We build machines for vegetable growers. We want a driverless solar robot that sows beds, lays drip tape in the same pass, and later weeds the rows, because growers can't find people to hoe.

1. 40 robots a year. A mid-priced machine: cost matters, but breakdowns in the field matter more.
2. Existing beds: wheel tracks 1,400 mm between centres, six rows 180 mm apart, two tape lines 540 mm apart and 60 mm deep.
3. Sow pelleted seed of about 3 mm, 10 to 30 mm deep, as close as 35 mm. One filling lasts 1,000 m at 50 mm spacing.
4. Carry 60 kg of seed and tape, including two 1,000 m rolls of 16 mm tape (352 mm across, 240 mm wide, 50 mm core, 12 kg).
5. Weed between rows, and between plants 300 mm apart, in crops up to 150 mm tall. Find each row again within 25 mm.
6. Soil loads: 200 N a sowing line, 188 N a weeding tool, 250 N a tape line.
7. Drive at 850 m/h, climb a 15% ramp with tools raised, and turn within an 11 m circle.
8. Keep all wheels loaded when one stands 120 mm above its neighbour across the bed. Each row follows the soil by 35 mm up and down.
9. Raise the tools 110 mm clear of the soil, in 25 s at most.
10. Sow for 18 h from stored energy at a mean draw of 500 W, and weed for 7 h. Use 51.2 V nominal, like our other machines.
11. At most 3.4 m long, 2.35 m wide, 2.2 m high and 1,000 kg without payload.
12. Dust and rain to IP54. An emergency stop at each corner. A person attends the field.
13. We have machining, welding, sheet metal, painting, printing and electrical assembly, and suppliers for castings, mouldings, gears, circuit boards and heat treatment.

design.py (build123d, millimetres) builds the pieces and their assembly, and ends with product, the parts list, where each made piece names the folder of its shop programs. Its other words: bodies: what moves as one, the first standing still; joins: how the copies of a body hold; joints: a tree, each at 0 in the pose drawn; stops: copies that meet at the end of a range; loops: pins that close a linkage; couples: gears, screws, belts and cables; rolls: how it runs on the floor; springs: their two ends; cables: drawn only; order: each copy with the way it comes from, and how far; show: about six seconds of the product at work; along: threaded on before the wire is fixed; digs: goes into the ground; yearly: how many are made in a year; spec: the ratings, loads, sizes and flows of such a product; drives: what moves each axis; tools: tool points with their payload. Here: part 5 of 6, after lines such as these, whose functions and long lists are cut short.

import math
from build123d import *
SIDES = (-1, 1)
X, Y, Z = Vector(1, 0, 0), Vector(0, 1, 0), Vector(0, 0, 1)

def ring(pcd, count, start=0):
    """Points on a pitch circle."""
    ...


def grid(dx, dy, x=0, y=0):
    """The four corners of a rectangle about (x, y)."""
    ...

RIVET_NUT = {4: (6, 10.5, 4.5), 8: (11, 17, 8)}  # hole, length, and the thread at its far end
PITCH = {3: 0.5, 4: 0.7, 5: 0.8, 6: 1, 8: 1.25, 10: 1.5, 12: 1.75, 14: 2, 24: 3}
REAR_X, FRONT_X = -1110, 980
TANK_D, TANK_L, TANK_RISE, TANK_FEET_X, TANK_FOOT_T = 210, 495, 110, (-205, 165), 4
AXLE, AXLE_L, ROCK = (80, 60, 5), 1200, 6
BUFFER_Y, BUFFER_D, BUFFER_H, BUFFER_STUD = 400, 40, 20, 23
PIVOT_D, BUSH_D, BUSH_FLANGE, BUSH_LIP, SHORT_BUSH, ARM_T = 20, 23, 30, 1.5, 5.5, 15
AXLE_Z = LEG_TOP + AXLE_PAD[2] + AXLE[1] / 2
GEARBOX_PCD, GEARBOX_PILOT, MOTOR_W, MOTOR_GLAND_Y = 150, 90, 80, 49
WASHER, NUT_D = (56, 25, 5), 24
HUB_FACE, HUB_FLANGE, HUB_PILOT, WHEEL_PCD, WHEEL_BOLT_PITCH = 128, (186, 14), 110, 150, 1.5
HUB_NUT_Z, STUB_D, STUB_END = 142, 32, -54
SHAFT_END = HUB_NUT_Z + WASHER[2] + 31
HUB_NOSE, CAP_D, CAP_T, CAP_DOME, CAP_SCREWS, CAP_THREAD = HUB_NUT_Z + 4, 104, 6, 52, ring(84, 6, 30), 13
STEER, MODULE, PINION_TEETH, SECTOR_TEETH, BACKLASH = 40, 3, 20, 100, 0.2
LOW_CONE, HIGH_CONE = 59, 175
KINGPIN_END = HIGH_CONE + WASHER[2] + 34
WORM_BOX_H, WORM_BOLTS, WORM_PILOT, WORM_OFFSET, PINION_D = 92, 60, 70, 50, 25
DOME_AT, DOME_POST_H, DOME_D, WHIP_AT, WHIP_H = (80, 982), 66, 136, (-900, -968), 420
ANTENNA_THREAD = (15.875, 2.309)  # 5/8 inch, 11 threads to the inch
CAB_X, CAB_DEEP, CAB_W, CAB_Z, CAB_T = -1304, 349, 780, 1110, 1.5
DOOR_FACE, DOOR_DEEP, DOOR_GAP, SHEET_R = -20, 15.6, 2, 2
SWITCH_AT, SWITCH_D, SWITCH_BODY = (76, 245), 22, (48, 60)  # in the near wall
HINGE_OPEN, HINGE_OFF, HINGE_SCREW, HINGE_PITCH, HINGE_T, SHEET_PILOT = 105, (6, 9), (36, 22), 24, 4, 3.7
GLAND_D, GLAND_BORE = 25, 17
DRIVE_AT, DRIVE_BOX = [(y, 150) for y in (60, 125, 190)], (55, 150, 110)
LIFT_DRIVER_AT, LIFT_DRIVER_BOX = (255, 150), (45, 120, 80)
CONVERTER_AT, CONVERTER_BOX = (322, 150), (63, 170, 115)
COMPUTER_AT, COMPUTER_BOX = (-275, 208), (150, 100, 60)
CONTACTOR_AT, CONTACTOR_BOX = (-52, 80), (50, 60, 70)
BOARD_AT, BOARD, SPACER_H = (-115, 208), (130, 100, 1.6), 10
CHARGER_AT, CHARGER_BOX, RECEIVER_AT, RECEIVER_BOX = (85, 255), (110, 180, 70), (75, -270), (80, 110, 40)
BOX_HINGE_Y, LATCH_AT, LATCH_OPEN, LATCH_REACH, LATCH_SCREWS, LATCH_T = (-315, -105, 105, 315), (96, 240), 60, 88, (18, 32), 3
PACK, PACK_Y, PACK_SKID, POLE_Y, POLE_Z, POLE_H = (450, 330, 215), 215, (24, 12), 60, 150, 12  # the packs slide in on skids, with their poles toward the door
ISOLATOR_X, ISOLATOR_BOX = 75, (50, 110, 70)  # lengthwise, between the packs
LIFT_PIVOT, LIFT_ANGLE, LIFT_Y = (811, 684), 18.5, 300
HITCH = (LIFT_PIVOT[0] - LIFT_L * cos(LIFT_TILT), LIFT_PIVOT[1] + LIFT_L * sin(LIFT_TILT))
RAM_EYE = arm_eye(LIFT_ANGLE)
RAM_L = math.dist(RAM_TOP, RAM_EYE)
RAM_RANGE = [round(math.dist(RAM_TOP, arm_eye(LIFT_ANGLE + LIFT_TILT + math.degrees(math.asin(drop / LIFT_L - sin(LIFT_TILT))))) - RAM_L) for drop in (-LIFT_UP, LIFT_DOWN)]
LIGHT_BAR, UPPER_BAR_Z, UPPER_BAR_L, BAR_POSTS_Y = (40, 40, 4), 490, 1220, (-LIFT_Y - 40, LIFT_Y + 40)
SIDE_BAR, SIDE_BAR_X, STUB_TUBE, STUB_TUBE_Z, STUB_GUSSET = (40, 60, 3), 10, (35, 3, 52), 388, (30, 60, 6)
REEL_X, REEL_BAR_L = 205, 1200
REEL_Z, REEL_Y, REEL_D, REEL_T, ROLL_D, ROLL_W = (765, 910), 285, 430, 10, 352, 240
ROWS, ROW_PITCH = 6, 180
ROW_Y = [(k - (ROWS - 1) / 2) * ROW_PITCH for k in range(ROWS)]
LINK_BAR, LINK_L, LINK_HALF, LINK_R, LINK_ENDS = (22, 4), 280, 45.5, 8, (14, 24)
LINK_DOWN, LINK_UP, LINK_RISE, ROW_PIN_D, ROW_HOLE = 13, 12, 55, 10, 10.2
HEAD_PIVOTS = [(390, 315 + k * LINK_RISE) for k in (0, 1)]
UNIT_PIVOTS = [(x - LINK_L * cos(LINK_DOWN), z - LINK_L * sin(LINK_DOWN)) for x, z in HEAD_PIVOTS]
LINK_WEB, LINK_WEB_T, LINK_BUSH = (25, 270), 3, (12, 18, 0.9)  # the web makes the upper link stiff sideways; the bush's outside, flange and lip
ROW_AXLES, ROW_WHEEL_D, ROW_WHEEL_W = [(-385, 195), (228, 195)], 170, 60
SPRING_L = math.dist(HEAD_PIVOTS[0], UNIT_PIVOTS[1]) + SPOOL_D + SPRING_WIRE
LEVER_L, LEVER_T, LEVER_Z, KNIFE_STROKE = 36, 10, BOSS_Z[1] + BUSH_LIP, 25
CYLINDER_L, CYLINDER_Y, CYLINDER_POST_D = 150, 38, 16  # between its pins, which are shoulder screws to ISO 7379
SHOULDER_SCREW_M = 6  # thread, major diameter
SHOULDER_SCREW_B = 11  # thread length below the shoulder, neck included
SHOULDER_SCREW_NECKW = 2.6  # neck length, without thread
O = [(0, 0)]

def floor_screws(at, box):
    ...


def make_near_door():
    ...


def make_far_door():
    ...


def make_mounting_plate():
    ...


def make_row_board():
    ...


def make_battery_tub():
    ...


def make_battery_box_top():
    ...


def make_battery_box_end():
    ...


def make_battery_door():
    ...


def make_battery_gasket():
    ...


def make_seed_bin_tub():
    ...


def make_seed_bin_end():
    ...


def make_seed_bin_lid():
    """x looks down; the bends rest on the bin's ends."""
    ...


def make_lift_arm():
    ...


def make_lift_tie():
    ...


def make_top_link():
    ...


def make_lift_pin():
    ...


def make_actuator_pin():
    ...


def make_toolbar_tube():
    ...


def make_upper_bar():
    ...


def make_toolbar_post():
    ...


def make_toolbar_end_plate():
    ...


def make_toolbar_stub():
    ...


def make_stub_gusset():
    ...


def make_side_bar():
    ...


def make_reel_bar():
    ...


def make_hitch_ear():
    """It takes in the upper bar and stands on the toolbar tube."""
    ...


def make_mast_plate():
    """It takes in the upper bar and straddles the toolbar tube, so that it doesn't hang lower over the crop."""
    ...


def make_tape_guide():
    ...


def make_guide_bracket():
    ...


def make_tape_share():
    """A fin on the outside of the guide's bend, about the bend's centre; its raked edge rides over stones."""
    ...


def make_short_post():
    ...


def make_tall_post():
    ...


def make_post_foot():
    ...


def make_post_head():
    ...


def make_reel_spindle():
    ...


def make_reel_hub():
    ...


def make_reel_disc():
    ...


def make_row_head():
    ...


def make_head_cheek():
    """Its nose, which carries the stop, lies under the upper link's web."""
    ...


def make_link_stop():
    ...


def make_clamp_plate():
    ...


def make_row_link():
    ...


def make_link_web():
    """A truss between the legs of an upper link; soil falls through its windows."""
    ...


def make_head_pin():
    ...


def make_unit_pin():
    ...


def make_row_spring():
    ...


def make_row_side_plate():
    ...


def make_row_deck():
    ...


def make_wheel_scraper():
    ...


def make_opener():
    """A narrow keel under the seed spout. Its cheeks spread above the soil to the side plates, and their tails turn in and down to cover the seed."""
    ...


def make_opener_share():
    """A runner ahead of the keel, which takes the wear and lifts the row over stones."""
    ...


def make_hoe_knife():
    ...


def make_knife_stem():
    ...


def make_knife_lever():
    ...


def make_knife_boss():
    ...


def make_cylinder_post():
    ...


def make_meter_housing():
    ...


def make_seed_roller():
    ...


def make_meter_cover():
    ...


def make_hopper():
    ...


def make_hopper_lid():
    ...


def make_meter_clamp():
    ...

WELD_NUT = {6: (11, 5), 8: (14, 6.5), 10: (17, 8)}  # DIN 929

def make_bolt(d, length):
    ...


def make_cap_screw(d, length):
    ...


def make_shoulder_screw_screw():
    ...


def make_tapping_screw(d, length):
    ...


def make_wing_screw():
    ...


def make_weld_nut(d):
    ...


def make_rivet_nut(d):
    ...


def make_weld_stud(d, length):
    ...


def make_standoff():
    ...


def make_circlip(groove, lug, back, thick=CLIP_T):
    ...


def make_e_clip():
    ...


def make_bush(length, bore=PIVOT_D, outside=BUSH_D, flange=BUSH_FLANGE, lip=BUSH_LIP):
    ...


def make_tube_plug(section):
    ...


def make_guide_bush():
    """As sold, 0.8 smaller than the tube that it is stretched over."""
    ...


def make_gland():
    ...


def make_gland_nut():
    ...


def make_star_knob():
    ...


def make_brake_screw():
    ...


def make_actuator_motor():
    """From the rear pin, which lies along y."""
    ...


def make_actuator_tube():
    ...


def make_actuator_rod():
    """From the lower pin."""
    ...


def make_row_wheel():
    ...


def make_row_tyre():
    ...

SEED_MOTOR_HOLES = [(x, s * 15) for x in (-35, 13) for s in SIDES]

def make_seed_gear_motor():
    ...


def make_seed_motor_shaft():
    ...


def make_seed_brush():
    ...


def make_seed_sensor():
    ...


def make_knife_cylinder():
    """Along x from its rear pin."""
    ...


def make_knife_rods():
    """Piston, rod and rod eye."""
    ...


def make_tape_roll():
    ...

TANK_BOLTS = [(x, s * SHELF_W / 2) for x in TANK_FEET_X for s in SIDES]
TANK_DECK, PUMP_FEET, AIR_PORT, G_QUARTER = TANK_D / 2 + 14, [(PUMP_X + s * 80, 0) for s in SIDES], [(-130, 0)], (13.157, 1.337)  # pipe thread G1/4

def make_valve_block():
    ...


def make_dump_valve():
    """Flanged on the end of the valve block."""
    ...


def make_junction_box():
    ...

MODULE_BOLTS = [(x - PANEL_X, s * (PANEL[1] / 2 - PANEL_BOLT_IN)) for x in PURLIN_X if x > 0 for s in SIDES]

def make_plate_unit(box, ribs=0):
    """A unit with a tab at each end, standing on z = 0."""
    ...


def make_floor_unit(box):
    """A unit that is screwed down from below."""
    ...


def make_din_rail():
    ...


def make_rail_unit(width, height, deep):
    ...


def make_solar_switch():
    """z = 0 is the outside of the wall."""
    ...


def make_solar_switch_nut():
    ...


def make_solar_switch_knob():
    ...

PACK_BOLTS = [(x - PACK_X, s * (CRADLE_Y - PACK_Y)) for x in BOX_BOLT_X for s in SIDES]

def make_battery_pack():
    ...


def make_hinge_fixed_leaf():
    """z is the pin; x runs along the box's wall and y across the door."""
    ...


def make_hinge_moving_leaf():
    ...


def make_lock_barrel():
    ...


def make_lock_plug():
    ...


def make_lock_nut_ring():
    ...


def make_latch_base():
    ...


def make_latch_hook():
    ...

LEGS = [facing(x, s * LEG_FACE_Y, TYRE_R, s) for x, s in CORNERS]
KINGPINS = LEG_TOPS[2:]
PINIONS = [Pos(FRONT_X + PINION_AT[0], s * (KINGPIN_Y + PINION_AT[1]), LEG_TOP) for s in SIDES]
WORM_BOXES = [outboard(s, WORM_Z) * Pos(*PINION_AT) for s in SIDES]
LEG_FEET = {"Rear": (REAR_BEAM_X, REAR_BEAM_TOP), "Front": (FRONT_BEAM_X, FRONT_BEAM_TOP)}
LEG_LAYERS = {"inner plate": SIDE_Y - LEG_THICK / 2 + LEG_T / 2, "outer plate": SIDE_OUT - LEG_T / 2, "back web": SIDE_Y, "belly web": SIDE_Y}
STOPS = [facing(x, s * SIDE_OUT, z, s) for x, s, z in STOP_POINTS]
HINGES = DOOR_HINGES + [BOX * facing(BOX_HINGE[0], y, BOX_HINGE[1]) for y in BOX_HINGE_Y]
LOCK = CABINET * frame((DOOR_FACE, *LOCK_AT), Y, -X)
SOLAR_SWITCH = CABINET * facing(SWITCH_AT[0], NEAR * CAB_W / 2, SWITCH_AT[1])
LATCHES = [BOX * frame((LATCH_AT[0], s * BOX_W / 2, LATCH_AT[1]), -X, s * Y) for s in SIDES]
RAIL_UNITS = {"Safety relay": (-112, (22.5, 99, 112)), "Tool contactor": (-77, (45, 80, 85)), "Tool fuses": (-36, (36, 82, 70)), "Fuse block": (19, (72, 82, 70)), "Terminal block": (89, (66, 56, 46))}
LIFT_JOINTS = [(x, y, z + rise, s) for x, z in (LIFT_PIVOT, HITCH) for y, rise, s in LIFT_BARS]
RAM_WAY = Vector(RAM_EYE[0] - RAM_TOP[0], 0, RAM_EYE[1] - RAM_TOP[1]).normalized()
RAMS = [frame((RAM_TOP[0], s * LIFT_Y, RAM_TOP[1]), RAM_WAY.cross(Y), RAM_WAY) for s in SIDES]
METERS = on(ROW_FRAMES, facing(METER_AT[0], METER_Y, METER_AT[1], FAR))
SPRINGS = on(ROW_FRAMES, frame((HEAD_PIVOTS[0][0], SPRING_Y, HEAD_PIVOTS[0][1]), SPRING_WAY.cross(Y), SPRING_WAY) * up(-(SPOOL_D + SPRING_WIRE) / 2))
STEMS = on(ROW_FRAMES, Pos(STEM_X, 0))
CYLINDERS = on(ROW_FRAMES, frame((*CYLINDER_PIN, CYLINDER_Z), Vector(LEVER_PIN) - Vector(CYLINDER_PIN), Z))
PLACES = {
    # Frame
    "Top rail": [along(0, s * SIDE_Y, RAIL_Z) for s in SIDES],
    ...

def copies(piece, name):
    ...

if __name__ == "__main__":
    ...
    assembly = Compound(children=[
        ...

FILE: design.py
        *copies(make_weld_nut(10), "Cabinet nut"),  # Cabinet nut
        *copies(make_cap_screw(10, 16), "Cabinet bolt"),  # Cabinet bolt
        *copies(make_mounting_plate(), "Mounting plate"),  # Mounting plate
        *copies(make_near_door(), "Near door"),  # Near door
        *copies(make_far_door(), "Far door"),  # Far door
        *copies(make_hinge_fixed_leaf(), "Hinge fixed leaf"),  # Hinge fixed leaf
        *copies(make_hinge_moving_leaf(), "Hinge moving leaf"),  # Hinge moving leaf
        *copies(make_tapping_screw(4.8, 13), "Fixed leaf screw"),  # Fixed leaf screw
        *copies(make_tapping_screw(4.8, 13), "Moving leaf screw"),  # Moving leaf screw
        *copies(make_lock_barrel(), "Lock barrel"),  # Lock barrel
        *copies(make_lock_plug(), "Lock plug"),  # Lock plug
        *copies(make_lock_nut_ring(), "Lock nut"),  # Lock nut
        *copies(make_plate_unit(DRIVE_BOX, 6), "Servo drive"),  # Servo drive
        *copies(make_plate_unit(LIFT_DRIVER_BOX, 4), "Lift driver"),  # Lift driver
        *copies(make_plate_unit(CONVERTER_BOX, 8), "Converter"),  # Converter
        *copies(make_plate_unit(COMPUTER_BOX, 4), "Computer"),  # Computer
        *copies(make_plate_unit(CONTACTOR_BOX), "Contactor"),  # Contactor
        *copies(make_din_rail(), "Top hat rail"),  # Top hat rail
        *copies(make_rail_unit(*RAIL_UNITS["Safety relay"][1]), "Safety relay"),  # Safety relay
        *copies(make_rail_unit(*RAIL_UNITS["Tool contactor"][1]), "Tool contactor"),  # Tool contactor
        *copies(make_rail_unit(*RAIL_UNITS["Tool fuses"][1]), "Tool fuses"),  # Tool fuses
        *copies(make_rail_unit(*RAIL_UNITS["Fuse block"][1]), "Fuse block"),  # Fuse block
        *copies(make_rail_unit(*RAIL_UNITS["Terminal block"][1]), "Terminal block"),  # Terminal block
        *copies(make_cap_screw(4, 6), "Plate screw"),  # Plate screw
        *copies(make_standoff(), "Board standoff"),  # Board standoff
        *copies(make_row_board(), "Row board"),  # Row board
        *copies(make_cap_screw(3, 6), "Board screw"),  # Board screw
        *copies(make_floor_unit(CHARGER_BOX), "Solar charger"),  # Solar charger
        *copies(make_solar_switch(), "Solar switch"),  # Solar switch
        *copies(make_solar_switch_nut(), "Solar switch nut"),  # Solar switch nut
        *copies(make_solar_switch_knob(), "Solar switch knob"),  # Solar switch knob
        *copies(make_floor_unit(RECEIVER_BOX), "Satellite receiver"),  # Satellite receiver
        *copies(make_cap_screw(4, 8), "Floor screw"),  # Floor screw
        *copies(make_gland(), "Cable gland"),  # Cable gland
        *copies(make_gland_nut(), "Gland nut"),  # Gland nut
        *copies(make_battery_tub(), "Battery tub"),  # Battery tub
        *copies(make_battery_box_top(), "Battery box top"),  # Battery box top
        *copies(make_battery_box_end(), "Battery box end"),  # Battery box end
        *copies(make_battery_door(), "Battery door"),  # Battery door
        *copies(make_battery_gasket(), "Battery gasket"),  # Battery gasket
        *copies(make_latch_base(), "Latch base"),  # Latch base
        *copies(make_latch_hook(), "Latch hook"),  # Latch hook
        *copies(make_weld_stud(5, 10), "Latch stud"),  # Latch stud
        *copies(make_tapping_screw(4.8, 13), "Latch screw"),  # Latch screw

        *copies(make_battery_pack(), "Battery pack"),  # Battery pack
        *copies(make_cap_screw(10, 16), "Battery bolt"),  # Battery bolt
        *copies(make_floor_unit(ISOLATOR_BOX), "Isolator"),  # Isolator
        *copies(make_cap_screw(4, 8), "Isolator screw"),  # Isolator screw
        *copies(make_seed_bin_tub(), "Seed bin tub"),  # Seed bin tub
        *copies(make_seed_bin_end(), "Seed bin end"),  # Seed bin end
        *copies(make_seed_bin_lid(), "Seed bin lid"),  # Seed bin lid
        *copies(make_rivet_nut(8), "Bin nut"),  # Bin nut
        *copies(make_cap_screw(8, 20), "Bin bolt"),  # Bin bolt
        *copies(make_weld_nut(6), "Bin lid nut"),  # Bin lid nut
        *copies(make_wing_screw(), "Bin lid screw"),  # Bin lid screw
        *copies(make_lift_arm(), "Lift arm"),  # Lift arm
        *copies(make_top_link(), "Top link"),  # Top link
        *copies(make_lift_tie(), "Lift tie"),  # Lift tie
        *copies(make_bush(ARM_T), "Lift bush"),  # Lift bush
        *copies(make_bush(SHORT_BUSH), "Top link bush"),  # Top link bush
        *copies(make_lift_pin(), "Lift pin"),  # Lift pin
        *copies(make_circlip(19, 4, 2.6), "Lift circlip"),  # Lift circlip
        *copies(make_actuator_motor(), "Actuator motor"),  # Actuator motor
        *copies(make_actuator_tube(), "Actuator tube"),  # Actuator tube
        *copies(make_actuator_rod(), "Actuator rod"),  # Actuator rod
        *copies(make_actuator_pin(), "Actuator pin"),  # Actuator pin
        *copies(make_e_clip(), "Actuator clip"),  # Actuator clip
        *copies(make_toolbar_tube(), "Toolbar tube"),  # Toolbar tube
        *copies(make_upper_bar(), "Upper bar"),  # Upper bar
        *copies(make_toolbar_post(), "Toolbar post"),  # Toolbar post
        *copies(make_toolbar_end_plate(), "Toolbar end plate"),  # Toolbar end plate
        *copies(make_toolbar_stub(), "Toolbar stub"),  # Toolbar stub
        *copies(make_stub_gusset(), "Stub gusset"),  # Stub gusset
        *copies(make_side_bar(), "Side bar"),  # Side bar
        *copies(make_reel_bar(), "Reel bar"),  # Reel bar
        *copies(make_hitch_ear(), "Hitch ear"),  # Hitch ear
        *copies(make_mast_plate(), "Mast plate"),  # Mast plate
        *copies(make_tape_guide(), "Tape guide"),  # Tape guide
        *copies(make_guide_bracket(), "Guide bracket"),  # Guide bracket
        *copies(make_tape_share(), "Tape share"),  # Tape share
        *copies(make_bolt(8, 16), "Guide bolt"),  # Guide bolt
        *copies(make_guide_bush(), "Guide bush"),  # Guide bush
        *copies(make_tube_plug(LIGHT_BAR), "Bar plug"),  # Bar plug
        *copies(make_tube_plug(SIDE_BAR), "Side bar plug"),  # Side bar plug
        *copies(make_valve_block(), "Valve block"),  # Valve block
        *copies(make_dump_valve(), "Dump valve"),  # Dump valve
        *copies(make_junction_box(), "Junction box"),  # Junction box
        *copies(make_cap_screw(4, 25), "Block screw"),  # Block screw
        *copies(make_post_foot(), "Post foot"),  # Post foot
        *copies(make_short_post(), "Short post"),  # Short post
        *copies(make_tall_post(), "Tall post"),  # Tall post
        *copies(make_post_head(), "Post head"),  # Post head
        *copies(make_cap_screw(12, 20), "Post bolt"),  # Post bolt
        *copies(make_brake_screw(), "Brake screw"),  # Brake screw
        *copies(make_reel_spindle(), "Reel spindle"),  # Reel spindle
        *copies(make_reel_hub(), "Reel hub"),  # Reel hub
        *copies(make_reel_disc(), "Reel disc"),  # Reel disc
        *copies(make_tapping_screw(3.5, 16), "Disc screw"),  # Disc screw
        *copies(make_wing_screw(), "Reel set screw"),  # Reel set screw
        *copies(make_tape_roll(), "Tape roll"),  # Tape roll
        *copies(make_row_head(), "Row head"),  # Row head
        *copies(make_head_cheek(), "Head cheek"),  # Head cheek
        *copies(make_link_stop(), "Link stop"),  # Link stop
        *copies(make_weld_nut(8), "Clamp nut"),  # Clamp nut
        *copies(make_clamp_plate(), "Clamp plate"),  # Clamp plate
        *copies(make_bolt(8, 70), "Clamp bolt"),  # Clamp bolt
        *copies(make_row_link(), "Row link"),  # Row link
        *copies(make_link_web(), "Link web"),  # Link web
        *copies(make_bush(LINK_BAR[1], ROW_PIN_D, *LINK_BUSH), "Link bush"),  # Link bush
        *copies(make_head_pin(), "Head pin"),  # Head pin
        *copies(make_e_clip(), "Head clip"),  # Head clip
        *copies(make_unit_pin(), "Unit pin"),  # Unit pin
        *copies(make_e_clip(), "Unit clip"),  # Unit clip
        *copies(make_row_spring(), "Row spring"),  # Row spring
        *copies(make_row_side_plate(), "Row side plate"),  # Row side plate
        *copies(make_row_deck(), "Row deck"),  # Row deck
        *copies(make_opener(), "Opener"),  # Opener
        *copies(make_opener_share(), "Opener share"),  # Opener share
        *copies(make_weld_nut(6), "Opener nut"),  # Opener nut
        *copies(make_bolt(6, 10), "Opener bolt"),  # Opener bolt
        *copies(make_wheel_scraper(), "Wheel scraper"),  # Wheel scraper
        *copies(make_row_wheel(), "Row wheel"),  # Row wheel
        *copies(make_row_tyre(), "Row tyre"),  # Row tyre
        *copies(make_meter_housing(), "Meter housing"),  # Meter housing
        *copies(make_seed_roller(), "Seed roller"),  # Seed roller
        *copies(make_seed_gear_motor(), "Seed gear motor"),  # Seed gear motor
        *copies(make_seed_motor_shaft(), "Seed motor shaft"),  # Seed motor shaft
        *copies(make_cap_screw(4, 25), "Seed motor screw"),  # Seed motor screw
        *copies(make_seed_brush(), "Seed brush"),  # Seed brush
        *copies(make_seed_sensor(), "Seed sensor"),  # Seed sensor
        *copies(make_meter_cover(), "Meter cover"),  # Meter cover
        *copies(make_hopper(), "Hopper"),  # Hopper
        *copies(make_tapping_screw(3.5, 38), "Hopper screw"),  # Hopper screw
        *copies(make_hopper_lid(), "Hopper lid"),  # Hopper lid
        *copies(make_meter_clamp(), "Meter clamp"),  # Meter clamp
        *copies(make_star_knob(), "Star knob"),  # Star knob
        *copies(make_knife_boss(), "Knife boss"),  # Knife boss
        *copies(make_bush(ARM_T), "Knife bush"),  # Knife bush
        *copies(make_knife_stem(), "Knife stem"),  # Knife stem
        *copies(make_knife_lever(), "Knife lever"),  # Knife lever
        *copies(make_circlip(19, 4, 2.6), "Knife circlip"),  # Knife circlip
        *copies(make_cylinder_post(), "Cylinder post"),  # Cylinder post
        *copies(make_knife_cylinder(), "Knife cylinder"),  # Knife cylinder
        *copies(make_knife_rods(), "Knife rods"),  # Knife rods
        *copies(make_shoulder_screw_screw(), "Cylinder screw"),  # Cylinder screw
        *copies(make_hoe_knife(), "Hoe knife"),  # Hoe knife
        *copies(make_bolt(6, 16), "Knife screw"),  # Knife screw
    ])


# ================================================================ Names of copies
def every(*names):
    return [f"{name}-{k + 1}" for name in names for k in range(len(PLACES[name]))]


def share(k, count, *names):
    """The copies at the k-th of so many like stations."""
    return [f"{name}-{k * len(PLACES[name]) // count + i + 1}" for name in names for i in range(len(PLACES[name]) // count)]


def nth(name, k=0):
    return f"{name}-{k + 1}"


def point(place, *local):
    return list((place * Pos(*local or (0, 0, 0))).position)


def way(place, direction=Z):
    return list((place * Pos(direction)).position - place.position)


# ================================================================ Pieces
DARK, GREEN, WHITE, RED, BLACK = "#343b48 paint", "#3fd121 paint", "#e8edf5 paint", "#c02a20 paint", "#1b1d20 paint"
MILD, STRONG, SHEET, ALLOY, WEAR, ALUMINIUM = "mild steel S235", "structural steel S355", "steel DC01", "alloy steel 42CrMo4", "wear steel 450 HB", "aluminium 6061-T6"


def made(material, finish, *names, **more):
    return {name: {"folder": name.lower().replace(" ", "_"), "material": material, "finish": finish, **more} for name in names}


def standard(designation, *names, **more):
    return {name: {"bought": designation, **more} for name in names}


def bought(designation, name, material, finish, grams, **more):
    return standard(designation, name, material=material, finish=finish, grams=grams, **more)


def unit(designation, *parts):
    """A bought unit; each part is its name, material, finish, grams and threads."""
    return {name: {"bought": designation, "material": material, "finish": finish, "grams": grams, **({"threads": threads[0]} if threads else {})} for name, material, finish, grams, *threads in parts}


def thread(d, points, z, male=False, pitch=None):
    return [{"male": male, "d": d, "pitch": pitch or PITCH[d], "from": [*p, z[0]], "to": [*p, z[1]]} for p in points]


def rivet_nut(d, name, sheet, grams):
    hole, length, threaded = RIVET_NUT[d]
    return bought(f"knurled blind rivet nut M{d}, flush head, for a hole of {hole} in sheet of {sheet}", name, MILD, "zinc steel", grams, threads=thread(d, O, (length - threaded, length)))


LEG_PLATES = [f"{end} leg {layer}" for end in LEG_FEET for layer in LEG_LAYERS]
OUTLET = {"d": G_QUARTER[0], "pitch": G_QUARTER[1], "from": [-142, 0, TANK_DECK + 22], "to": [-132, 0, TANK_DECK + 22]}
PIECES = {
    **made(MILD, DARK, "Top rail", "Cross tube", "Rear beam", "Rear beam cap", "Front beam", "Front beam end", *LEG_PLATES, "Lashing eye", "Leg port", "Cradle tube", "Hanger pad", "Axle hanger",
           "Upper kingpin lug", "Lower kingpin lug", "Lift ear", "Top link ear", "Actuator ear", "Shelf hanger", "Shelf rail", "Shelf end", "Shelf strut", "Leg face plate", "Leg cheek", "Leg top plate", "Lift tie",
           "Toolbar post", "Toolbar end plate", "Toolbar stub", "Stub gusset", "Side bar", "Reel bar", "Hitch ear", "Mast plate"),
    **made(STRONG, DARK, "Steering stop", "Axle beam", "Axle boss", "Axle pad", "Lift arm", "Top link", "Toolbar tube", "Upper bar", "Hub housing", "Kingpin housing"),
    **made(SHEET, DARK, "Motor guard"),
    **made(STRONG, "blackened steel", "Kingpin", threads=thread(NUT_D, O, (HIGH_CONE + WASHER[2], KINGPIN_END), True)),
    **made(ALLOY, "blackened steel", "Wheel shaft", threads=thread(NUT_D, O, (HUB_NUT_Z + WASHER[2], SHAFT_END), True)),
    **made(ALLOY, "blackened steel", "Steering pinion"),
    **made("steel C45", "blackened steel", "Hub", "Steering sector"),
    **made("steel C45", "steel", "Bearing spacer"),
    **made("steel C45", "zinc steel", "Axle pin", "Lift pin", "Actuator pin", "Head pin", "Unit pin"),
    **made(STRONG, "zinc steel", "Thrust washer", "Knife stem", "Knife lever"),
    **made("PA12", "black plastic", "Meter housing", "Seed roller", "Hopper lid", "Pinion guard"),
    **made("aluminium 6063-T6", "aluminium", "Purlin"),
    **made(ALUMINIUM, "aluminium", "Antenna post"),
    **made(ALUMINIUM, DARK, "Kingpin cap", "Hub cap"),
    **made(SHEET, GREEN, "Right side rim", "Left side rim", "End rim", "Cabinet tub", "Cabinet hood", "Cabinet frame", "Near door", "Far door",
           "Battery tub", "Battery box top", "Battery box end", "Battery door", "Seed bin tub", "Seed bin end", "Seed bin lid"),
    **made("foam", "black foam", "Door gasket", "Battery gasket"),
    **made("FR4", "green", "Row board"),
    **made(MILD, RED, "Post foot", "Short post", "Tall post", "Post head", "Reel spindle"),
    **made(ALUMINIUM, "#27408f paint", "Reel hub"),
    **made("HDPE", "#e8c010 plastic", "Reel disc"),
    **made(MILD, BLACK, "Row head", "Head cheek", "Link stop", "Tape guide", "Guide bracket"),
    **made(STRONG, BLACK, "Clamp plate"),
    **made(MILD, GREEN, "Row link", "Link web", "Row side plate", "Row deck", "Wheel scraper", "Knife boss", "Cylinder post", "Mounting plate", "Door collar"),
    **made(WEAR, GREEN, "Opener", "Opener share"),
    **made(WEAR, BLACK, "Tape share"),
    **made("spring steel", "zinc steel", "Row spring"),
    **made("PA12", "#3fd121 plastic", "Meter cover"),
    **made("ASA", "#f4581c plastic", "Meter clamp"),
    **made("resin", "clear", "Hopper"),
    **made(WEAR, "steel", "Hoe knife"),

    **standard("ISO4017 M6x10", "Opener bolt"), **standard("ISO4017 M6x16", "Knife screw"), **standard("ISO4017 M8x16", "Guide bolt"),
    **standard("ISO4017 M8x25", "Worm gearbox bolt"), **standard("ISO4017 M8x70", "Clamp bolt"), **standard("ISO4017 M12x25", "Leg bolt"), **standard("ISO4017 M12x40", "Housing bolt"),
    **standard("ISO4762 M8x12", "Tank bolt"), **standard("ISO4762 M8x20", "Module bolt", "Purlin bolt", "Bin bolt"), **standard("ISO4762 M10x16", "Battery bolt", "Cabinet bolt"), **standard("ISO4762 M12x20", "Post bolt"),
    **standard("ISO4762 M5x16", "Hub cap screw", finish="blackened steel"), **standard("ISO2338 10x24", "Leg dowel"),
    **bought("wheel bolt M14 x 1.5, 60 degree cone seat, 10.9", "Wheel bolt", "steel 10.9", "blackened steel", 62, threads=thread(14, O, (-4, -20), True, WHEEL_BOLT_PITCH)),
    **standard("ISO4762 M3x6", "Board screw"), **standard("ISO4762 M4x6", "Plate screw"), **standard("ISO4762 M4x8", "Floor screw", "Isolator screw"), **standard("ISO4762 M4x16", "Stop box screw"),
    **standard("ISO4762 M4x25", "Seed motor screw", "Block screw"), **standard("ISO4762 M10x25", "Kingpin screw"),
    **standard("ISO4762 M5x60", "Pinion guard screw"), **standard("ISO7380 M6x8", "Guard screw"),
    **standard("TAPPING 4.8x13", "Fixed leaf screw", "Moving leaf screw", "Latch screw", "Rim screw"), **standard("TAPPING 3.5x38", "Hopper screw"), **standard("TAPPING 3.5x16", "Disc screw"),
    **standard("ISO7040 M24", "Shaft nut"), **standard("DIN6799 8", "Actuator clip", "Head clip", "Unit clip"), **standard("MAGNET 10x3", "Kingpin magnet"),
    **standard("shaft circlip DIN 471 20 x 1.2, groove 19 x 1.3", "Lift circlip", "Knife circlip", material="spring steel", finish="blackened spring steel", grams=1.3, flexible=True),
    **bought("shaft circlip DIN 471 25 x 1.2, groove 23.9 x 1.3", "Pinion circlip", "spring steel", "blackened spring steel", 1.9, flexible=True),
    **bought("shaft circlip DIN 471 30 x 1.5, groove 28.6 x 1.6", "Axle circlip", "spring steel", "blackened spring steel", 3.3, flexible=True),
    **bought("flanged bronze bush 30 x 34 x 27, flange 42, with graphite pockets, ISO 3547", "Axle bush", "bronze", "bronze", 52),
    **standard("flanged plain bush 20 x 23 x 16.5, flange 30, plastic", "Lift bush", "Knife bush", material="filled pa6 with solid lubricant", finish="dark grey plastic", grams=3),
    **bought("flanged plain bush 20 x 23 x 7, flange 30, plastic", "Top link bush", "filled pa6 with solid lubricant", "dark grey plastic", 1.6),
    **bought("flanged plain bush 10 x 12 x 5, flange 18, plastic", "Link bush", "filled pa6 with solid lubricant", "dark grey plastic", 0.4),
    **bought("shoulder screw 8 x 16, M6, ISO 7379, 12.9", "Cylinder screw", "alloy steel 12.9", "blackened steel", 13.5, threads=thread(SHOULDER_SCREW_M, O, (-SHOULDER_SCREW_NECKW, -SHOULDER_SCREW_B), True)),
    **bought("parallel key DIN 6885 form A, 10 x 8 x 45", "Wheel key", "steel C45", "steel", 27),
    **bought("parallel key DIN 6885 form A, 8 x 7 x 50", "Pinion key", "steel C45", "steel", 21),
    **standard("weld nut DIN 929 M6", "Opener nut", "Bin lid nut", material=MILD, finish=GREEN, grams=3, threads=thread(6, O, (0, WELD_NUT[6][1]))),
    **bought("weld nut DIN 929 M8", "Clamp nut", MILD, BLACK, 6, threads=thread(8, O, (0, WELD_NUT[8][1]))),
    **bought("weld nut DIN 929 M10", "Cabinet nut", MILD, GREEN, 11, threads=thread(10, O, (0, WELD_NUT[10][1]))),
    **rivet_nut(4, "Stop box nut", "0.5 to 3", 1.1), **rivet_nut(8, "Purlin nut", "0.5 to 3", 5), **rivet_nut(8, "Buffer nut", "3 to 5.5", 5), **rivet_nut(8, "Bin nut", "3 to 5.5", 5),
    **bought("weld stud M8 x 16, ISO 13918 PT, steel 4.8, copper plated", "Antenna stud", MILD, "copper plated steel", 5.3, threads=thread(8, O, (2, 16), True)),
    **bought("weld pin 5 x 10, ISO 13918 UT, steel", "Latch stud", MILD, "zinc steel", 1.6),
    **bought("brass hexagon spacer M3, 10 high, with a stud of 6", "Board standoff", "brass", "brass", 2.2, threads=thread(3, O, (0, -6), True) + thread(3, O, (SPACER_H, SPACER_H - 6))),
    **bought("rubber buffer 40 x 20, one stud M8 x 23", "Axle buffer", "rubber", "black rubber", 55, threads=thread(8, O, (0, -BUFFER_STUD), True)),
    **bought("split rubber grommet for a 32 mm hole, bore 12, 2 mm panel", "Guard grommet", "rubber", "black rubber", 7, flexible=True),
    **bought("tube end plug for tube 100 x 80 x 3", "Rail plug", "polyethylene", "black plastic", 36),
    **bought("tube end plug for tube 40 x 40 x 4", "Bar plug", "polyethylene", "black plastic", 9),
    **bought("tube end plug for tube 60 x 40 x 3", "Side bar plug", "polyethylene", "black plastic", 13),
    **bought("push-on rubber end bush for conduit 32", "Guide bush", "rubber", "black rubber", 6),
    **bought("rotary shaft seal 50 x 80 x 8, type AS, nbr", "Shaft seal", "rubber", "black rubber", 48),
    **bought("star knob 40, M8x40 stud, DIN 6336", "Star knob", "pa6 with a steel stud", "black plastic", 37, threads=thread(8, O, (0, -40), True)),
    **standard("wing screw DIN 316 M6 x 25", "Reel set screw", "Bin lid screw", material="steel", finish="zinc steel", grams=17, threads=thread(6, O, (0, -25), True)),
    **bought("cranked clamping screw M8 with nylon tip", "Brake screw", "steel", RED, 45, threads=thread(8, O, (0, 30), True)),
    **unit("taper roller bearing 30208, 40 x 80 x 19.75", ("Bearing cup", "bearing steel 100Cr6", "ground steel", 139), ("Bearing cone", "bearing steel 100Cr6", "ground steel", 281)),
    **unit("nylon cable gland M25 x 1.5 with lock nut, and a single- or multi-hole insert for cables of 4 to 17 mm, IP68", ("Cable gland", "pa6", "black plastic", 19, thread(GLAND_D, O, (0, -9), True, 1.5)),
           ("Gland nut", "pa6", "black plastic", 3, thread(GLAND_D, O, (0, 6), pitch=1.5))),
    **bought("farm tyre 120/90-24, lugged, 860 across, tubeless", "Tyre", "rubber", "#2a2724 rubber", 11500),
    **unit("steel farm wheel, narrow drop-centre rim 24 inch, tubeless, six cone seats on 150, centre hole 110",
           ("Wheel disc", STRONG, WHITE, 6000), ("Outer rim half", MILD, WHITE, 3800), ("Inner rim half", MILD, WHITE, 3800)),
    **bought("snap-in tyre valve for an 8 mm hole", "Tyre valve", "rubber", "black rubber", 6),
    **unit("planetary gearbox 250:1, hollow shaft 32, with brushless motor 48 V 400 W 1500 rpm, brake 24 V with latching hand release, encoder and a lead with M23 plug, IP65",
           ("Wheel gearbox", "steel", "dark grey paint", 7400, thread(12, ring(GEARBOX_PCD, 4, 45), (0, -28))), ("Wheel gearbox output", "steel", "steel", 2600),
           ("Wheel motor", "aluminium and copper", BLACK, 2100), ("Wheel rotor", "steel", "steel", 900), ("Wheel brake", "steel", BLACK, 700), ("Wheel encoder", "aluminium", BLACK, 200)),
    **unit("worm gearbox 80:1, size 50, hollow shaft 25, with brushless motor 48 V 200 W 1500 rpm and encoder, IP65",
           ("Worm gearbox", "aluminium", "dark grey paint", 2300, [t for s in SIDES for t in thread(8, grid(WORM_BOLTS, WORM_BOLTS), (s * WORM_BOX_H / 2, s * (WORM_BOX_H / 2 - 16)))]),
           ("Worm wheel", "bronze", "bronze", 1100), ("Steering motor", "aluminium and copper", BLACK, 1100), ("Steering rotor", "steel", "steel", 700), ("Steering encoder", "aluminium", BLACK, 120)),
    **bought("magnetic angle sensor 12 bit, 5 V, potted", "Angle sensor", "pa6", "black plastic", 25),
    **unit("electric linear actuator 24 V, 6000 N, 5 mm/s, stroke 300, self-locking, with position feedback, a hand crank socket and adjustable end switches, "
           f"set to {RAM_L + RAM_RANGE[0]:.0f} and {RAM_L + RAM_RANGE[1]:.0f} between its pins",
           ("Actuator motor", "steel and zinc", BLACK, 2200), ("Actuator tube", "aluminium", "aluminium", 600), ("Actuator rod", "stainless steel", "chrome", 900)),
    **unit("oil-free compressor set 48 V 750 W, 65 litres of free air a minute at 6 bar, tank 15 litres 8 bar, with pressure switch, relief valve, drain and filter regulator",
           ("Air tank", "steel", "#a9bddc paint", 7500,
            thread(8, TANK_BOLTS, (-TANK_RISE, 11 - TANK_RISE)) + thread(8, PUMP_FEET, (TANK_DECK, TANK_DECK - 12)) + thread(G_QUARTER[0], AIR_PORT, (TANK_DECK, TANK_DECK - 14), pitch=G_QUARTER[1])),
           ("Pump motor", "steel and copper", BLACK, 3500), ("Pump heads", "aluminium", "aluminium", 3000, thread(8, PUMP_FEET, (TANK_DECK, TANK_DECK - 10), True)),
           ("Pressure switch", "brass and abs", "black plastic", 400, thread(G_QUARTER[0], AIR_PORT, (TANK_DECK, TANK_DECK - 10), True, G_QUARTER[1]) + [{**OUTLET, "male": False}]),
           ("Air regulator", "aluminium", "aluminium", 300, [{**OUTLET, "male": True}])),
    **unit("valve block, six 5/2 solenoid valves 24 V 3 W, G1/8, behind a soft-start dump valve that vents them without current", ("Valve block", "aluminium", BLACK, 1100), ("Dump valve", "aluminium", BLACK, 320)),
    **bought("sensor and actuator junction box, 16 ways M12, 24 V, IP67", "Junction box", "pa6", "black plastic", 420),
    **unit("framed solar panel 290 W, 23 V 12.7 A, 27.5 V open, 1500 x 965 x 35, with four M8 rivet nuts", ("Solar module", "aluminium and glass", "#e6ebf4 paint", 6000, thread(8, MODULE_BOLTS, (0, 20))),
           ("Inner cell field", "glass", "#8794b4 paint", 5000), ("Outer cell field", "glass", "#8794b4 paint", 5000)),
    **bought("multi-band satellite antenna, 5/8-11 mount, 5 V", "Satellite antenna", "asa", "#f1efe6 plastic", 380, threads=thread(ANTENNA_THREAD[0], O, (0, 19), pitch=ANTENNA_THREAD[1])),
    **unit("whip antenna 4G with a ring magnet in its foot", ("Whip antenna", "steel and abs", BLACK, 150), ("Whip magnet", "ferrite", "black", 110)),
    **unit("emergency stop station 68 x 68, 40 mm head, 2 NC, IP65, with two cable glands", ("Stop box", "abs", "#e8901c plastic", 125), ("Stop button", "pa6", "#a8241a plastic", 14)),
    **bought("two-axis brushless servo drive 48 V, 2 x 20 A, CAN, with safe torque off, and brake outputs on a 24 V feed of their own", "Servo drive", "aluminium", "dark grey paint", 900),
    **bought("two-channel dc motor driver 24 V, 2 x 10 A, CAN", "Lift driver", "aluminium", "dark grey paint", 350),
    **bought("dc converter 48 V to 24 V, 25 A, 600 W", "Converter", "aluminium", "aluminium", 1300),
    **bought("fanless computer 24 V 25 W with 4G modem and CAN", "Computer", "aluminium", "dark grey paint", 950),
    **bought("dc contactor 48 V 150 A, coil 24 V, with precharge and a mirror contact", "Contactor", "pa6", "black plastic", 450),
    **bought("top hat rail 35 x 7.5, 270 long", "Top hat rail", "steel", "zinc steel", 75),
    **bought("two-channel safety relay 24 V, rail clip", "Safety relay", "pa6", "yellow plastic", 190),
    **bought("contactor 40 A at 24 V dc, coil 24 V, with a mirror contact, rail clip", "Tool contactor", "pa6", "light grey plastic", 420),
    **bought("fuse block, 6 ways on two feeds, 32 V dc, rail clip", "Tool fuses", "pa6", "light grey plastic", 120),
    **unit("two-pole solar disconnect switch 32 A dc, for one hole of 22, IP66", ("Solar switch", "pa6", "light grey plastic", 150, thread(SWITCH_D, O, (-CAB_T, 8), True, 1)),
           ("Solar switch nut", "pa6", "black plastic", 4, thread(SWITCH_D, O, (0, 4), pitch=1)), ("Solar switch knob", "pa6", "black plastic", 14)),
    **bought("fuse block, 8 ways on two feeds, with a return bar, 80 V dc, rail clip", "Fuse block", "pa6", "light grey plastic", 260),
    **bought("terminal block, 12 ways, 16 mm2, rail clip", "Terminal block", "pa6", "light grey plastic", 180),
    **bought("tracking buck-boost solar charger 65 V 30 A in, 48 V 25 A out", "Solar charger", "aluminium", "#2a5fb0 paint", 1300, threads=thread(4, floor_screws((0, 0), CHARGER_BOX), (0, 9))),
    **bought("two-antenna RTK receiver with inertial unit, 24 V 4 W", "Satellite receiver", "aluminium", "aluminium", 320, threads=thread(4, floor_screws((0, 0), RECEIVER_BOX), (0, 9))),
    **bought("two-pole battery isolator switch 58 V, with fuses of 100 A and 32 A", "Isolator", "pa6", "black plastic", 480, threads=thread(4, floor_screws((0, 0), ISOLATOR_BOX), (0, 9))),
    **bought("lithium iron phosphate battery 51.2 V 100 Ah with protection, thermistors and covered front poles", "Battery pack", "steel case", "dark grey paint", 42000, threads=thread(10, PACK_BOLTS, (0, PACK_SKID[1] + 2))),
    **unit("corner torque hinge 44 wide, 3 N m, with a stop at 105 degrees", ("Hinge fixed leaf", "zinc die-cast", "zinc alloy", 75), ("Hinge moving leaf", "zinc die-cast", "zinc alloy", 50)),
    **unit("cabinet cam lock 19, grip 20, ramped cam 35, for a door of 1.5", ("Lock barrel", "zinc die-cast", "chrome", 21, thread(19, O, (0, DOOR_FACE), True, 1)), ("Lock plug", "zinc die-cast", "zinc steel", 32),
           ("Lock nut", "zinc steel", "zinc steel", 3, thread(19, O, (-CAB_T, -CAB_T - 3), pitch=1))),
    **unit("swing hook latch 88 with drawing ramp, friction pivot and stop", ("Latch base", "brass", "brass", 70), ("Latch hook", "stainless steel", "stainless steel", 32)),
    **bought("drip tape 16 mm, roll of 1000 m", "Tape roll", "polyethylene", "black plastic", 12000, prop=True),
    **unit("seeder wheel 170 x 60, bore 10, rubber tread", ("Row wheel", "pp", "black plastic", 330), ("Row tyre", "rubber", "#6e2c22 rubber", 320)),
    **unit("worm gear motor 24 V 0.6 A, 60 rpm, 1 N m, with Hall encoder, D-shaft 8", ("Seed gear motor", "zinc alloy", "zinc alloy", 390, thread(4, SEED_MOTOR_HOLES, (0, -6))), ("Seed motor shaft", "steel", "steel", 19)),
    **bought("strip brush, nylon bristles, 21 wide", "Seed brush", "nylon bristles", "black plastic", 1),
    **bought("clip-on infrared seed sensor 24 V for tube 20", "Seed sensor", "pa6", "black plastic", 14),
    **unit("round air cylinder 20 x 25, ISO 6432, double acting, 188 N at 6 bar, with wiper, rod eye and push-in fittings", ("Knife cylinder", "stainless steel and aluminium", "aluminium", 130), ("Knife rods", "stainless steel", "chrome", 90)),
}
PIECES["Hub"]["threads"] = thread(14, ring(WHEEL_PCD, 6), (HUB_FACE, HUB_FACE - HUB_FLANGE[1]), pitch=WHEEL_BOLT_PITCH) + thread(5, CAP_SCREWS, (HUB_NOSE, HUB_NOSE - CAP_THREAD))
PIECES["Antenna post"]["threads"] = thread(8, O, (1.5, 17)) + thread(ANTENNA_THREAD[0], O, (DOME_POST_H + 4, DOME_POST_H + 17), True, ANTENNA_THREAD[1])

# ================================================================ Bodies
SIDE_NAMES = ("near", "far")
CORNER_NAMES = [f"{end} {side}" for end in ("rear", "front") for side in SIDE_NAMES]
ROW_NAMES = [f"row {k + 1}" for k in range(ROWS)]
LEG_WELDMENT, GEAR_MOTOR = ("Leg face plate", "Leg cheek", "Leg top plate"), ("Wheel gearbox", "Wheel motor", "Wheel brake", "Wheel encoder")
TOOLBAR = ("Toolbar tube", "Upper bar", "Toolbar post", "Toolbar end plate", "Toolbar stub", "Stub gusset", "Side bar", "Reel bar", "Hitch ear", "Mast plate", "Bar plug", "Side bar plug", "Valve block", "Dump valve", "Junction box", "Block screw",
           "Tape guide", "Guide bracket", "Tape share", "Guide bolt", "Guide bush", "Post foot", "Short post", "Tall post", "Post head", "Post bolt", "Brake screw",
           "Row head", "Head cheek", "Link stop", "Clamp nut", "Clamp plate", "Clamp bolt", "Head pin", "Head clip", "Row spring")
ROW_UNIT = ("Row side plate", "Row deck", "Opener", "Opener nut", "Opener bolt", "Wheel scraper", "Unit pin", "Unit clip", "Meter housing", "Seed gear motor", "Seed motor screw", "Seed brush", "Seed sensor", "Meter cover", "Hopper", "Hopper screw",
            "Hopper lid", "Meter clamp", "Star knob", "Opener share", "Knife boss", "Knife bush", "Cylinder post")


def leg(k):
    return share(k, 4, *LEG_WELDMENT, *GEAR_MOTOR, "Leg bolt", "Leg dowel", "Motor guard", "Guard grommet", "Guard screw", "Hub housing", "Housing bolt") + share(k, 6, "Bearing cup", "Shaft seal")


def shaft_set(k):
    return share(k, 6, "Bearing cone", "Thrust washer", "Shaft nut")


def hinges_of(k, *names):
    """The hinge parts of the k-th door: two hinges on each cabinet door, the others on the battery door."""
    return [copy for i in range(2 * k, 2 * k + 2 if k < 2 else len(HINGES)) for copy in share(i, len(HINGES), *names)]


def door_leaves(k):
    return hinges_of(k, "Hinge moving leaf", "Moving leaf screw")


BODIES = {
    "frame": every("Rear beam"),
    "rear axle": every("Axle beam", "Axle boss", "Axle bush", "Axle pad") + leg(0) + leg(1),
    "lift arms": every("Lift arm", "Lift tie", "Lift bush") + share(1, 2, "Actuator pin", "Actuator clip"),
    "top link": every("Top link", "Top link bush"),
    "toolbar": every(*TOOLBAR) + share(1, 2, "Lift pin", "Lift circlip"),
    "near door": every("Near door", "Lock barrel", "Lock nut") + share(0, 2, "Door gasket") + door_leaves(0),
    "far door": every("Far door") + share(1, 2, "Door gasket") + door_leaves(1),
    "battery door": every("Battery door", "Battery gasket", "Latch stud") + door_leaves(2),
    "lock": every("Lock plug"),
    "solar switch": every("Solar switch knob"),
}
for k, corner in enumerate(CORNER_NAMES):
    BODIES[f"{corner} wheel"] = share(k, 4, "Wheel shaft", "Wheel key", "Bearing spacer", "Hub", "Hub cap", "Hub cap screw", "Wheel gearbox output", "Wheel disc", "Outer rim half", "Inner rim half", "Tyre", "Tyre valve", "Wheel bolt") + shaft_set(k)
    BODIES[f"{corner} rotor"] = share(k, 4, "Wheel rotor")
    BODIES[f"{corner} stop button"] = share(k, 4, "Stop button")
for k, side in enumerate(SIDE_NAMES):
    BODIES[f"{side} steering"] = leg(2 + k) + share(k, 2, "Kingpin", "Steering sector", "Kingpin magnet") + shaft_set(4 + k)
    BODIES[f"{side} pinion"] = share(k, 2, "Steering pinion", "Pinion key", "Pinion circlip", "Worm wheel")
    BODIES[f"{side} steering rotor"] = share(k, 2, "Steering rotor")
    BODIES[f"{side} actuator"] = share(k, 2, "Actuator motor", "Actuator tube")
    BODIES[f"{side} rod"] = share(k, 2, "Actuator rod")
    BODIES[f"{side} reel"] = share(k, 2, "Reel spindle", "Reel hub", "Reel disc", "Disc screw", "Reel set screw", "Tape roll")
    BODIES[f"{side} latch"] = share(k, 2, "Latch hook")
for k, row in enumerate(ROW_NAMES):
    BODIES[row] = share(k, ROWS, *ROW_UNIT) + [nth("Cylinder screw", 2 * k)]
    BODIES[f"{row} lower link"] = share(2 * k, 2 * ROWS, "Row link", "Link bush")
    BODIES[f"{row} upper link"] = share(2 * k + 1, 2 * ROWS, "Row link", "Link bush") + [nth("Link web", k)]
    BODIES[f"{row} press wheel"], BODIES[f"{row} gauge wheel"] = (share(2 * k + i, 2 * ROWS, "Row wheel", "Row tyre") for i in (0, 1))
    BODIES[f"{row} roller"] = share(k, ROWS, "Seed roller", "Seed motor shaft")
    BODIES[f"{row} hoe"] = share(k, ROWS, "Knife stem", "Knife lever", "Knife circlip", "Hoe knife", "Knife screw") + [nth("Cylinder screw", 2 * k + 1)]
    BODIES[f"{row} cylinder"], BODIES[f"{row} rod"] = [nth("Knife cylinder", k)], [nth("Knife rods", k)]


# ================================================================ Joins
def joined(kind, first, second):
    """Each copy of the first with the copy of the second that it belongs to."""
    many, few = (every(n) if isinstance(n, str) else n for n in (first, second))
    return [[copy, few[k * len(few) // len(many)], kind] for k, copy in enumerate(many)]


def welds(second, *firsts):
    return [join for first in firsts for join in joined("weld", first, second)]


def spans(first, second):
    """Welds of pieces that each reach all of the others."""
    return [[a, b, "weld"] for a in every(first) for b in every(second)]


SHAFTS, HOUSINGS, POST_TUBES = every("Wheel shaft", "Kingpin"), every("Hub housing", "Kingpin housing"), every("Short post", "Tall post")
JOINS = [  # screws that go into metal are set with medium threadlocker, which is not listed
    *(join for end in LEG_FEET for plate in ("inner", "outer") for join in welds(f"{end} leg {plate} plate", "Top rail", f"{end} leg back web", f"{end} leg belly web") + welds(f"{end} beam", f"{end} leg {plate} plate")),
    *(join for plate in ("inner", "outer") for join in welds(every(*(f"{end} leg {plate} plate" for end in LEG_FEET)), "Lashing eye") + welds(f"Rear leg {plate} plate", "Leg port")),
    *spans("Cross tube", "Top rail"), *welds("Rear beam", "Rear beam cap", "Cradle tube", "Hanger pad"), *welds("Hanger pad", "Axle hanger"), *welds("Front beam", "Front beam end", "Lower kingpin lug", "Lift ear", "Top link ear"),
    *welds("Front beam end", "Upper kingpin lug", "Lower kingpin lug"), *welds("Lower kingpin lug", "Steering stop"), *welds([nth("Cross tube", 2)], "Actuator ear"),
    *welds([nth("Top rail")], "Shelf hanger"), *welds([nth("Shelf rail", 1)], "Shelf hanger"), *spans("Shelf end", "Shelf rail"), *welds("Shelf strut", "Shelf hanger", "Shelf end"),
    *welds("Axle beam", "Axle boss", "Axle pad"), *welds("Leg face plate", "Leg cheek"), *welds("Leg top plate", "Leg cheek", "Leg face plate"), *welds("Outer rim half", "Inner rim half", "Wheel disc"), *welds("Steering sector", "Kingpin"),
    *welds("End rim", "Right side rim", "Left side rim"), *welds([nth("Left side rim", 1), nth("Right side rim", 1)], "Antenna stud"),
    *welds("Cabinet tub", "Cabinet hood", "Cabinet frame"), *welds("Cabinet hood", "Cabinet frame", "Cabinet nut", "Mounting plate"), *welds("Cabinet frame", "Door collar"),
    *welds("Battery tub", "Battery box top", "Battery box end"), *welds("Battery box top", "Battery box end"), *welds("Battery door", "Latch stud"), *welds("Seed bin tub", "Seed bin end"), *welds("Seed bin end", "Bin lid nut"),
    *welds("Lift tie", "Lift arm"), *welds("Toolbar tube", "Toolbar post", "Toolbar end plate", "Side bar", "Hitch ear", "Mast plate"), *welds("Upper bar", "Toolbar post", "Toolbar end plate", "Hitch ear", "Mast plate"),
    *welds("Toolbar end plate", "Toolbar stub", "Stub gusset", "Side bar"), *welds("Toolbar stub", "Stub gusset"), *welds("Reel bar", "Side bar"), *welds("Tape guide", "Guide bracket", "Tape share"), *welds(POST_TUBES, "Post foot", "Post head"),
    *welds("Row head", "Head cheek", "Clamp nut"), *welds("Link stop", "Head cheek"), *welds("Wheel scraper", "Row side plate"), *welds(every("Row link")[1::2], "Link web"),
    *welds("Row deck", "Row side plate", "Knife boss", "Cylinder post"), *welds("Opener", "Opener nut", "Opener share"), *welds("Knife stem", "Knife lever"),
    *joined("press", "Bearing cup", HOUSINGS), *joined("press", "Shaft seal", HOUSINGS), *joined("press", every("Bearing cone")[::2], SHAFTS), *joined("press", "Leg dowel", "Leg top plate"), *joined("press", "Kingpin cap", "Kingpin housing"),
    *joined("press", "Axle bush", "Axle boss"), *joined("press", "Lift bush", "Lift arm"), *joined("press", "Top link bush", "Top link"), *joined("press", "Link bush", "Row link"), *joined("press", "Knife bush", "Knife boss"),
    *joined("crimp", "Purlin nut", "Purlin"), *joined("crimp", "Buffer nut", "Rear beam"), *joined("crimp", "Bin nut", "Front beam"), *joined("crimp", "Stop box nut", every("Rear leg outer plate", "Front leg outer plate")),
    *joined("press", "Rail plug", "Top rail"), *joined("press", "Bar plug", every("Upper bar", "Reel bar")), *joined("press", "Side bar plug", "Side bar"),
    *joined("press", "Tyre", "Outer rim half"), *joined("press", "Tyre", "Inner rim half"),  # the beads are levered over the flange, and their wires and the air hold them on their seats
    *joined("snap", "Tyre valve", "Outer rim half"), *joined("snap", "Hopper lid", "Hopper"), *joined("snap", "Guard grommet", "Motor guard"), *joined("press", "Guide bush", "Tape guide"), *joined("press", "Reel hub", "Tape roll"),
    *joined("glue", "Kingpin magnet", "Kingpin"), *joined("glue", "Angle sensor", "Kingpin cap"), *joined("glue", "Door gasket", every("Near door", "Far door")), *joined("glue", "Battery gasket", "Battery door"),
    *joined("glue", "Seed brush", "Meter housing"), *joined("clamp", "Seed sensor", "Meter housing"), *joined("clamp", every(*RAIL_UNITS), "Top hat rail"), *joined("magnet", "Whip magnet", [nth("Right side rim")]),
    # Parts of one bought unit: the cells are laminated, the magnet is potted, and the pump's heads are bolted on their spigots
    *joined("glue", "Whip magnet", "Whip antenna"), *joined("glue", "Inner cell field", "Solar module"), *joined("glue", "Outer cell field", "Solar module"), *joined("press", "Pump motor", "Pump heads"),
]


# ================================================================ Axes and drives
def hinge(name, carrier, at, axis, moves=None, **more):
    return {"name": name, "type": "hinge", "on": carrier, "moves": moves or name, "at": list(at), "axis": list(axis), **more}


def slide(name, carrier, at, axis, travel, moves=None, **more):
    return {**hinge(name, carrier, at, axis, moves), "type": "slide", "range": travel, **more}


def side_on(p, y):
    return [p[0], y, p[1]]


def leaves(k):
    return [nth("Hinge moving leaf", 2 * k), nth("Hinge fixed leaf", 2 * k)]


WHEEL_RATIO, WORM_RATIO, FLOAT = 250, 80, LINK_DOWN + LINK_UP
JOINTS = [
    hinge("rear axle", "frame", (REAR_X, 0, AXLE_Z), X, range=[-ROCK, ROCK], holds_by="load"),  # uneven soil rocks it
    hinge("lift arms", "frame", side_on(LIFT_PIVOT, 0), Y),
    hinge("toolbar", "lift arms", side_on(HITCH, 0), Y),
    hinge("top link", "frame", LIFT_JOINTS[2][:3], Y),
    hinge("near door", "frame", point(HINGES[0]), way(HINGES[0]), range=[0, HINGE_OPEN], after={"lock": 90}, holds_by=leaves(0)),
    hinge("far door", "frame", point(HINGES[2]), way(HINGES[2]), range=[0, HINGE_OPEN], after={"lock": 90, "near door": 90}, holds_by=leaves(1)),
    hinge("battery door", "frame", point(HINGES[4]), way(HINGES[4]), range=[0, HINGE_OPEN], after={"near latch": LATCH_OPEN, "far latch": LATCH_OPEN}, holds_by=leaves(2)),
    hinge("lock", "near door", point(LOCK), way(LOCK), range=[0, 90], holds_by=every("Lock plug", "Lock barrel")),
    hinge("solar switch", "frame", point(SOLAR_SWITCH), way(SOLAR_SWITCH), range=[0, 90], holds_by=every("Solar switch knob", "Solar switch")),
]
LOOPS = [{"between": ["top link", "toolbar"], "at": list(LIFT_JOINTS[5][:3]), "axis": list(Y)}]
END_STOPS = [{"joint": "rear axle", "at": s * ROCK, "between": [nth("Axle beam"), nth("Axle buffer", k)]} for k, s in enumerate(SIDES)]
END_STOPS += [{"joint": door, "at": HINGE_OPEN, "between": leaves(k)} for k, door in enumerate(("near door", "far door", "battery door"))]
COUPLES, DRIVES, ROW_SPRINGS = [], [], []

for k, side in enumerate(SIDE_NAMES):
    JOINTS += [
        hinge(f"{side} steering", "frame", point(KINGPINS[k]), Z, range=[-STEER, STEER]),
        hinge(f"{side} pinion", "frame", point(PINIONS[k]), Z),
        hinge(f"{side} steering rotor", "frame", point(WORM_BOXES[k], WORM_OFFSET, 0, 0), Y),
        hinge(f"{side} actuator", "frame", point(RAMS[k]), Y),
        slide(f"{side} lift", f"{side} actuator", point(RAMS[k]), RAM_WAY, RAM_RANGE, f"{side} rod"),
        hinge(f"{side} reel", "toolbar", (REEL_X, SIDES[k] * REEL_Y, REEL_Z[k]), Y, holds_by=[nth("Brake screw", 2 * k + 1), nth("Reel spindle", k)]),
        hinge(f"{side} latch", "frame", point(LATCHES[k]), way(LATCHES[k]), range=[0, LATCH_OPEN], holds_by=share(k, 2, "Latch hook", "Latch base")),
    ]
    LOOPS += [{"between": [f"{side} rod", "lift arms"], "at": side_on(RAM_EYE, SIDES[k] * LIFT_Y), "axis": list(Y)}]
    END_STOPS += [{"joint": f"{side} latch", "at": at, "between": share(k, 2, "Latch hook", other)} for at, other in ((0, "Latch stud"), (LATCH_OPEN, "Latch base"))]
    END_STOPS += [{"joint": f"{side} steering", "at": s * STEER, "between": share(k, 2, "Steering sector", "Steering stop")} for s in SIDES]
    COUPLES += [{"follows": f"{side} pinion", "drive": f"{side} steering", "ratio": -SECTOR_TEETH / PINION_TEETH, "between": share(k, 2, "Steering pinion", "Steering sector")},
                {"follows": f"{side} steering rotor", "drive": f"{side} pinion", "ratio": WORM_RATIO, "between": share(k, 2, "Steering rotor", "Worm wheel"), "unit": True}]
    DRIVES += [{"joint": f"{side} steering", "by": share(k, 2, "Steering motor", "Steering rotor"), "rated": 225, "peak": 400, "speed": 22},
               {"joint": f"{side} lift", "by": share(k, 2, "Actuator motor", "Actuator rod"), "rated": 6000, "peak": 6000, "speed": 5}]
for k, (corner, carrier) in enumerate(zip(CORNER_NAMES, ("rear axle", "rear axle", "near steering", "far steering"))):
    JOINTS += [hinge(f"{corner} wheel", carrier, point(LEGS[k]), Y), hinge(f"{corner} rotor", carrier, point(LEGS[k]), Y),
               slide(f"{corner} stop button", "frame", point(STOPS[k]), way(STOPS[k], -Z), [0, 5], holds_by=share(k, 4, "Stop button", "Stop box"))]
    COUPLES += [{"follows": f"{corner} rotor", "drive": f"{corner} wheel", "ratio": WHEEL_RATIO, "between": share(k, 4, "Wheel rotor", "Wheel gearbox output"), "unit": True}]
    DRIVES += [{"joint": f"{corner} wheel", "by": share(k, 4, "Wheel motor", "Wheel rotor"), "rated": 300, "peak": 450, "speed": 36, "brake": True}]
for k, (row, y) in enumerate(zip(ROW_NAMES, ROW_Y)):
    JOINTS += [
        hinge(f"{row} float", "toolbar", side_on(HEAD_PIVOTS[0], y), Y, f"{row} lower link", range=[0, FLOAT]),
        hinge(row, f"{row} lower link", side_on(UNIT_PIVOTS[0], y), Y),
        hinge(f"{row} upper link", "toolbar", side_on(HEAD_PIVOTS[1], y), Y),
        hinge(f"{row} press wheel", row, side_on(ROW_AXLES[0], y), Y),
        hinge(f"{row} gauge wheel", row, side_on(ROW_AXLES[1], y), Y),
        hinge(f"{row} roller", row, point(METERS[k]), Y),
        hinge(f"{row} hoe", row, point(STEMS[k], 0, 0, LEVER_Z), Z),
        hinge(f"{row} cylinder", row, point(CYLINDERS[k]), Z),
        slide(f"{row} knife", f"{row} cylinder", point(CYLINDERS[k]), way(CYLINDERS[k], X), [0, KNIFE_STROKE], f"{row} rod"),
    ]
    LOOPS += [{"between": [f"{row} upper link", row], "at": side_on(UNIT_PIVOTS[1], y), "axis": list(Y)},
              {"between": [f"{row} rod", f"{row} hoe"], "at": point(CYLINDERS[k], CYLINDER_L, 0, 0), "axis": list(Z)}]
    END_STOPS += [{"joint": f"{row} float", "at": at, "between": [nth("Row link", 2 * k + i), nth("Link stop", k)]} for at, i in ((0, 1), (FLOAT, 0))]
    ROW_SPRINGS += [{"copy": nth("Row spring", k), "from": ["toolbar", point(SPRINGS[k])], "to": [row, point(SPRINGS[k], 0, 0, SPRING_L)]}]
    DRIVES += [{"joint": f"{row} roller", "by": share(k, ROWS, "Seed gear motor", "Seed motor shaft"), "rated": 1, "peak": 2, "speed": 288},
               {"joint": f"{row} knife", "by": share(k, ROWS, "Knife cylinder", "Knife rods"), "rated": 188, "peak": 188, "speed": 300}]  # at 6 bar, which the compressor keeps up for six knives at one cycle a second
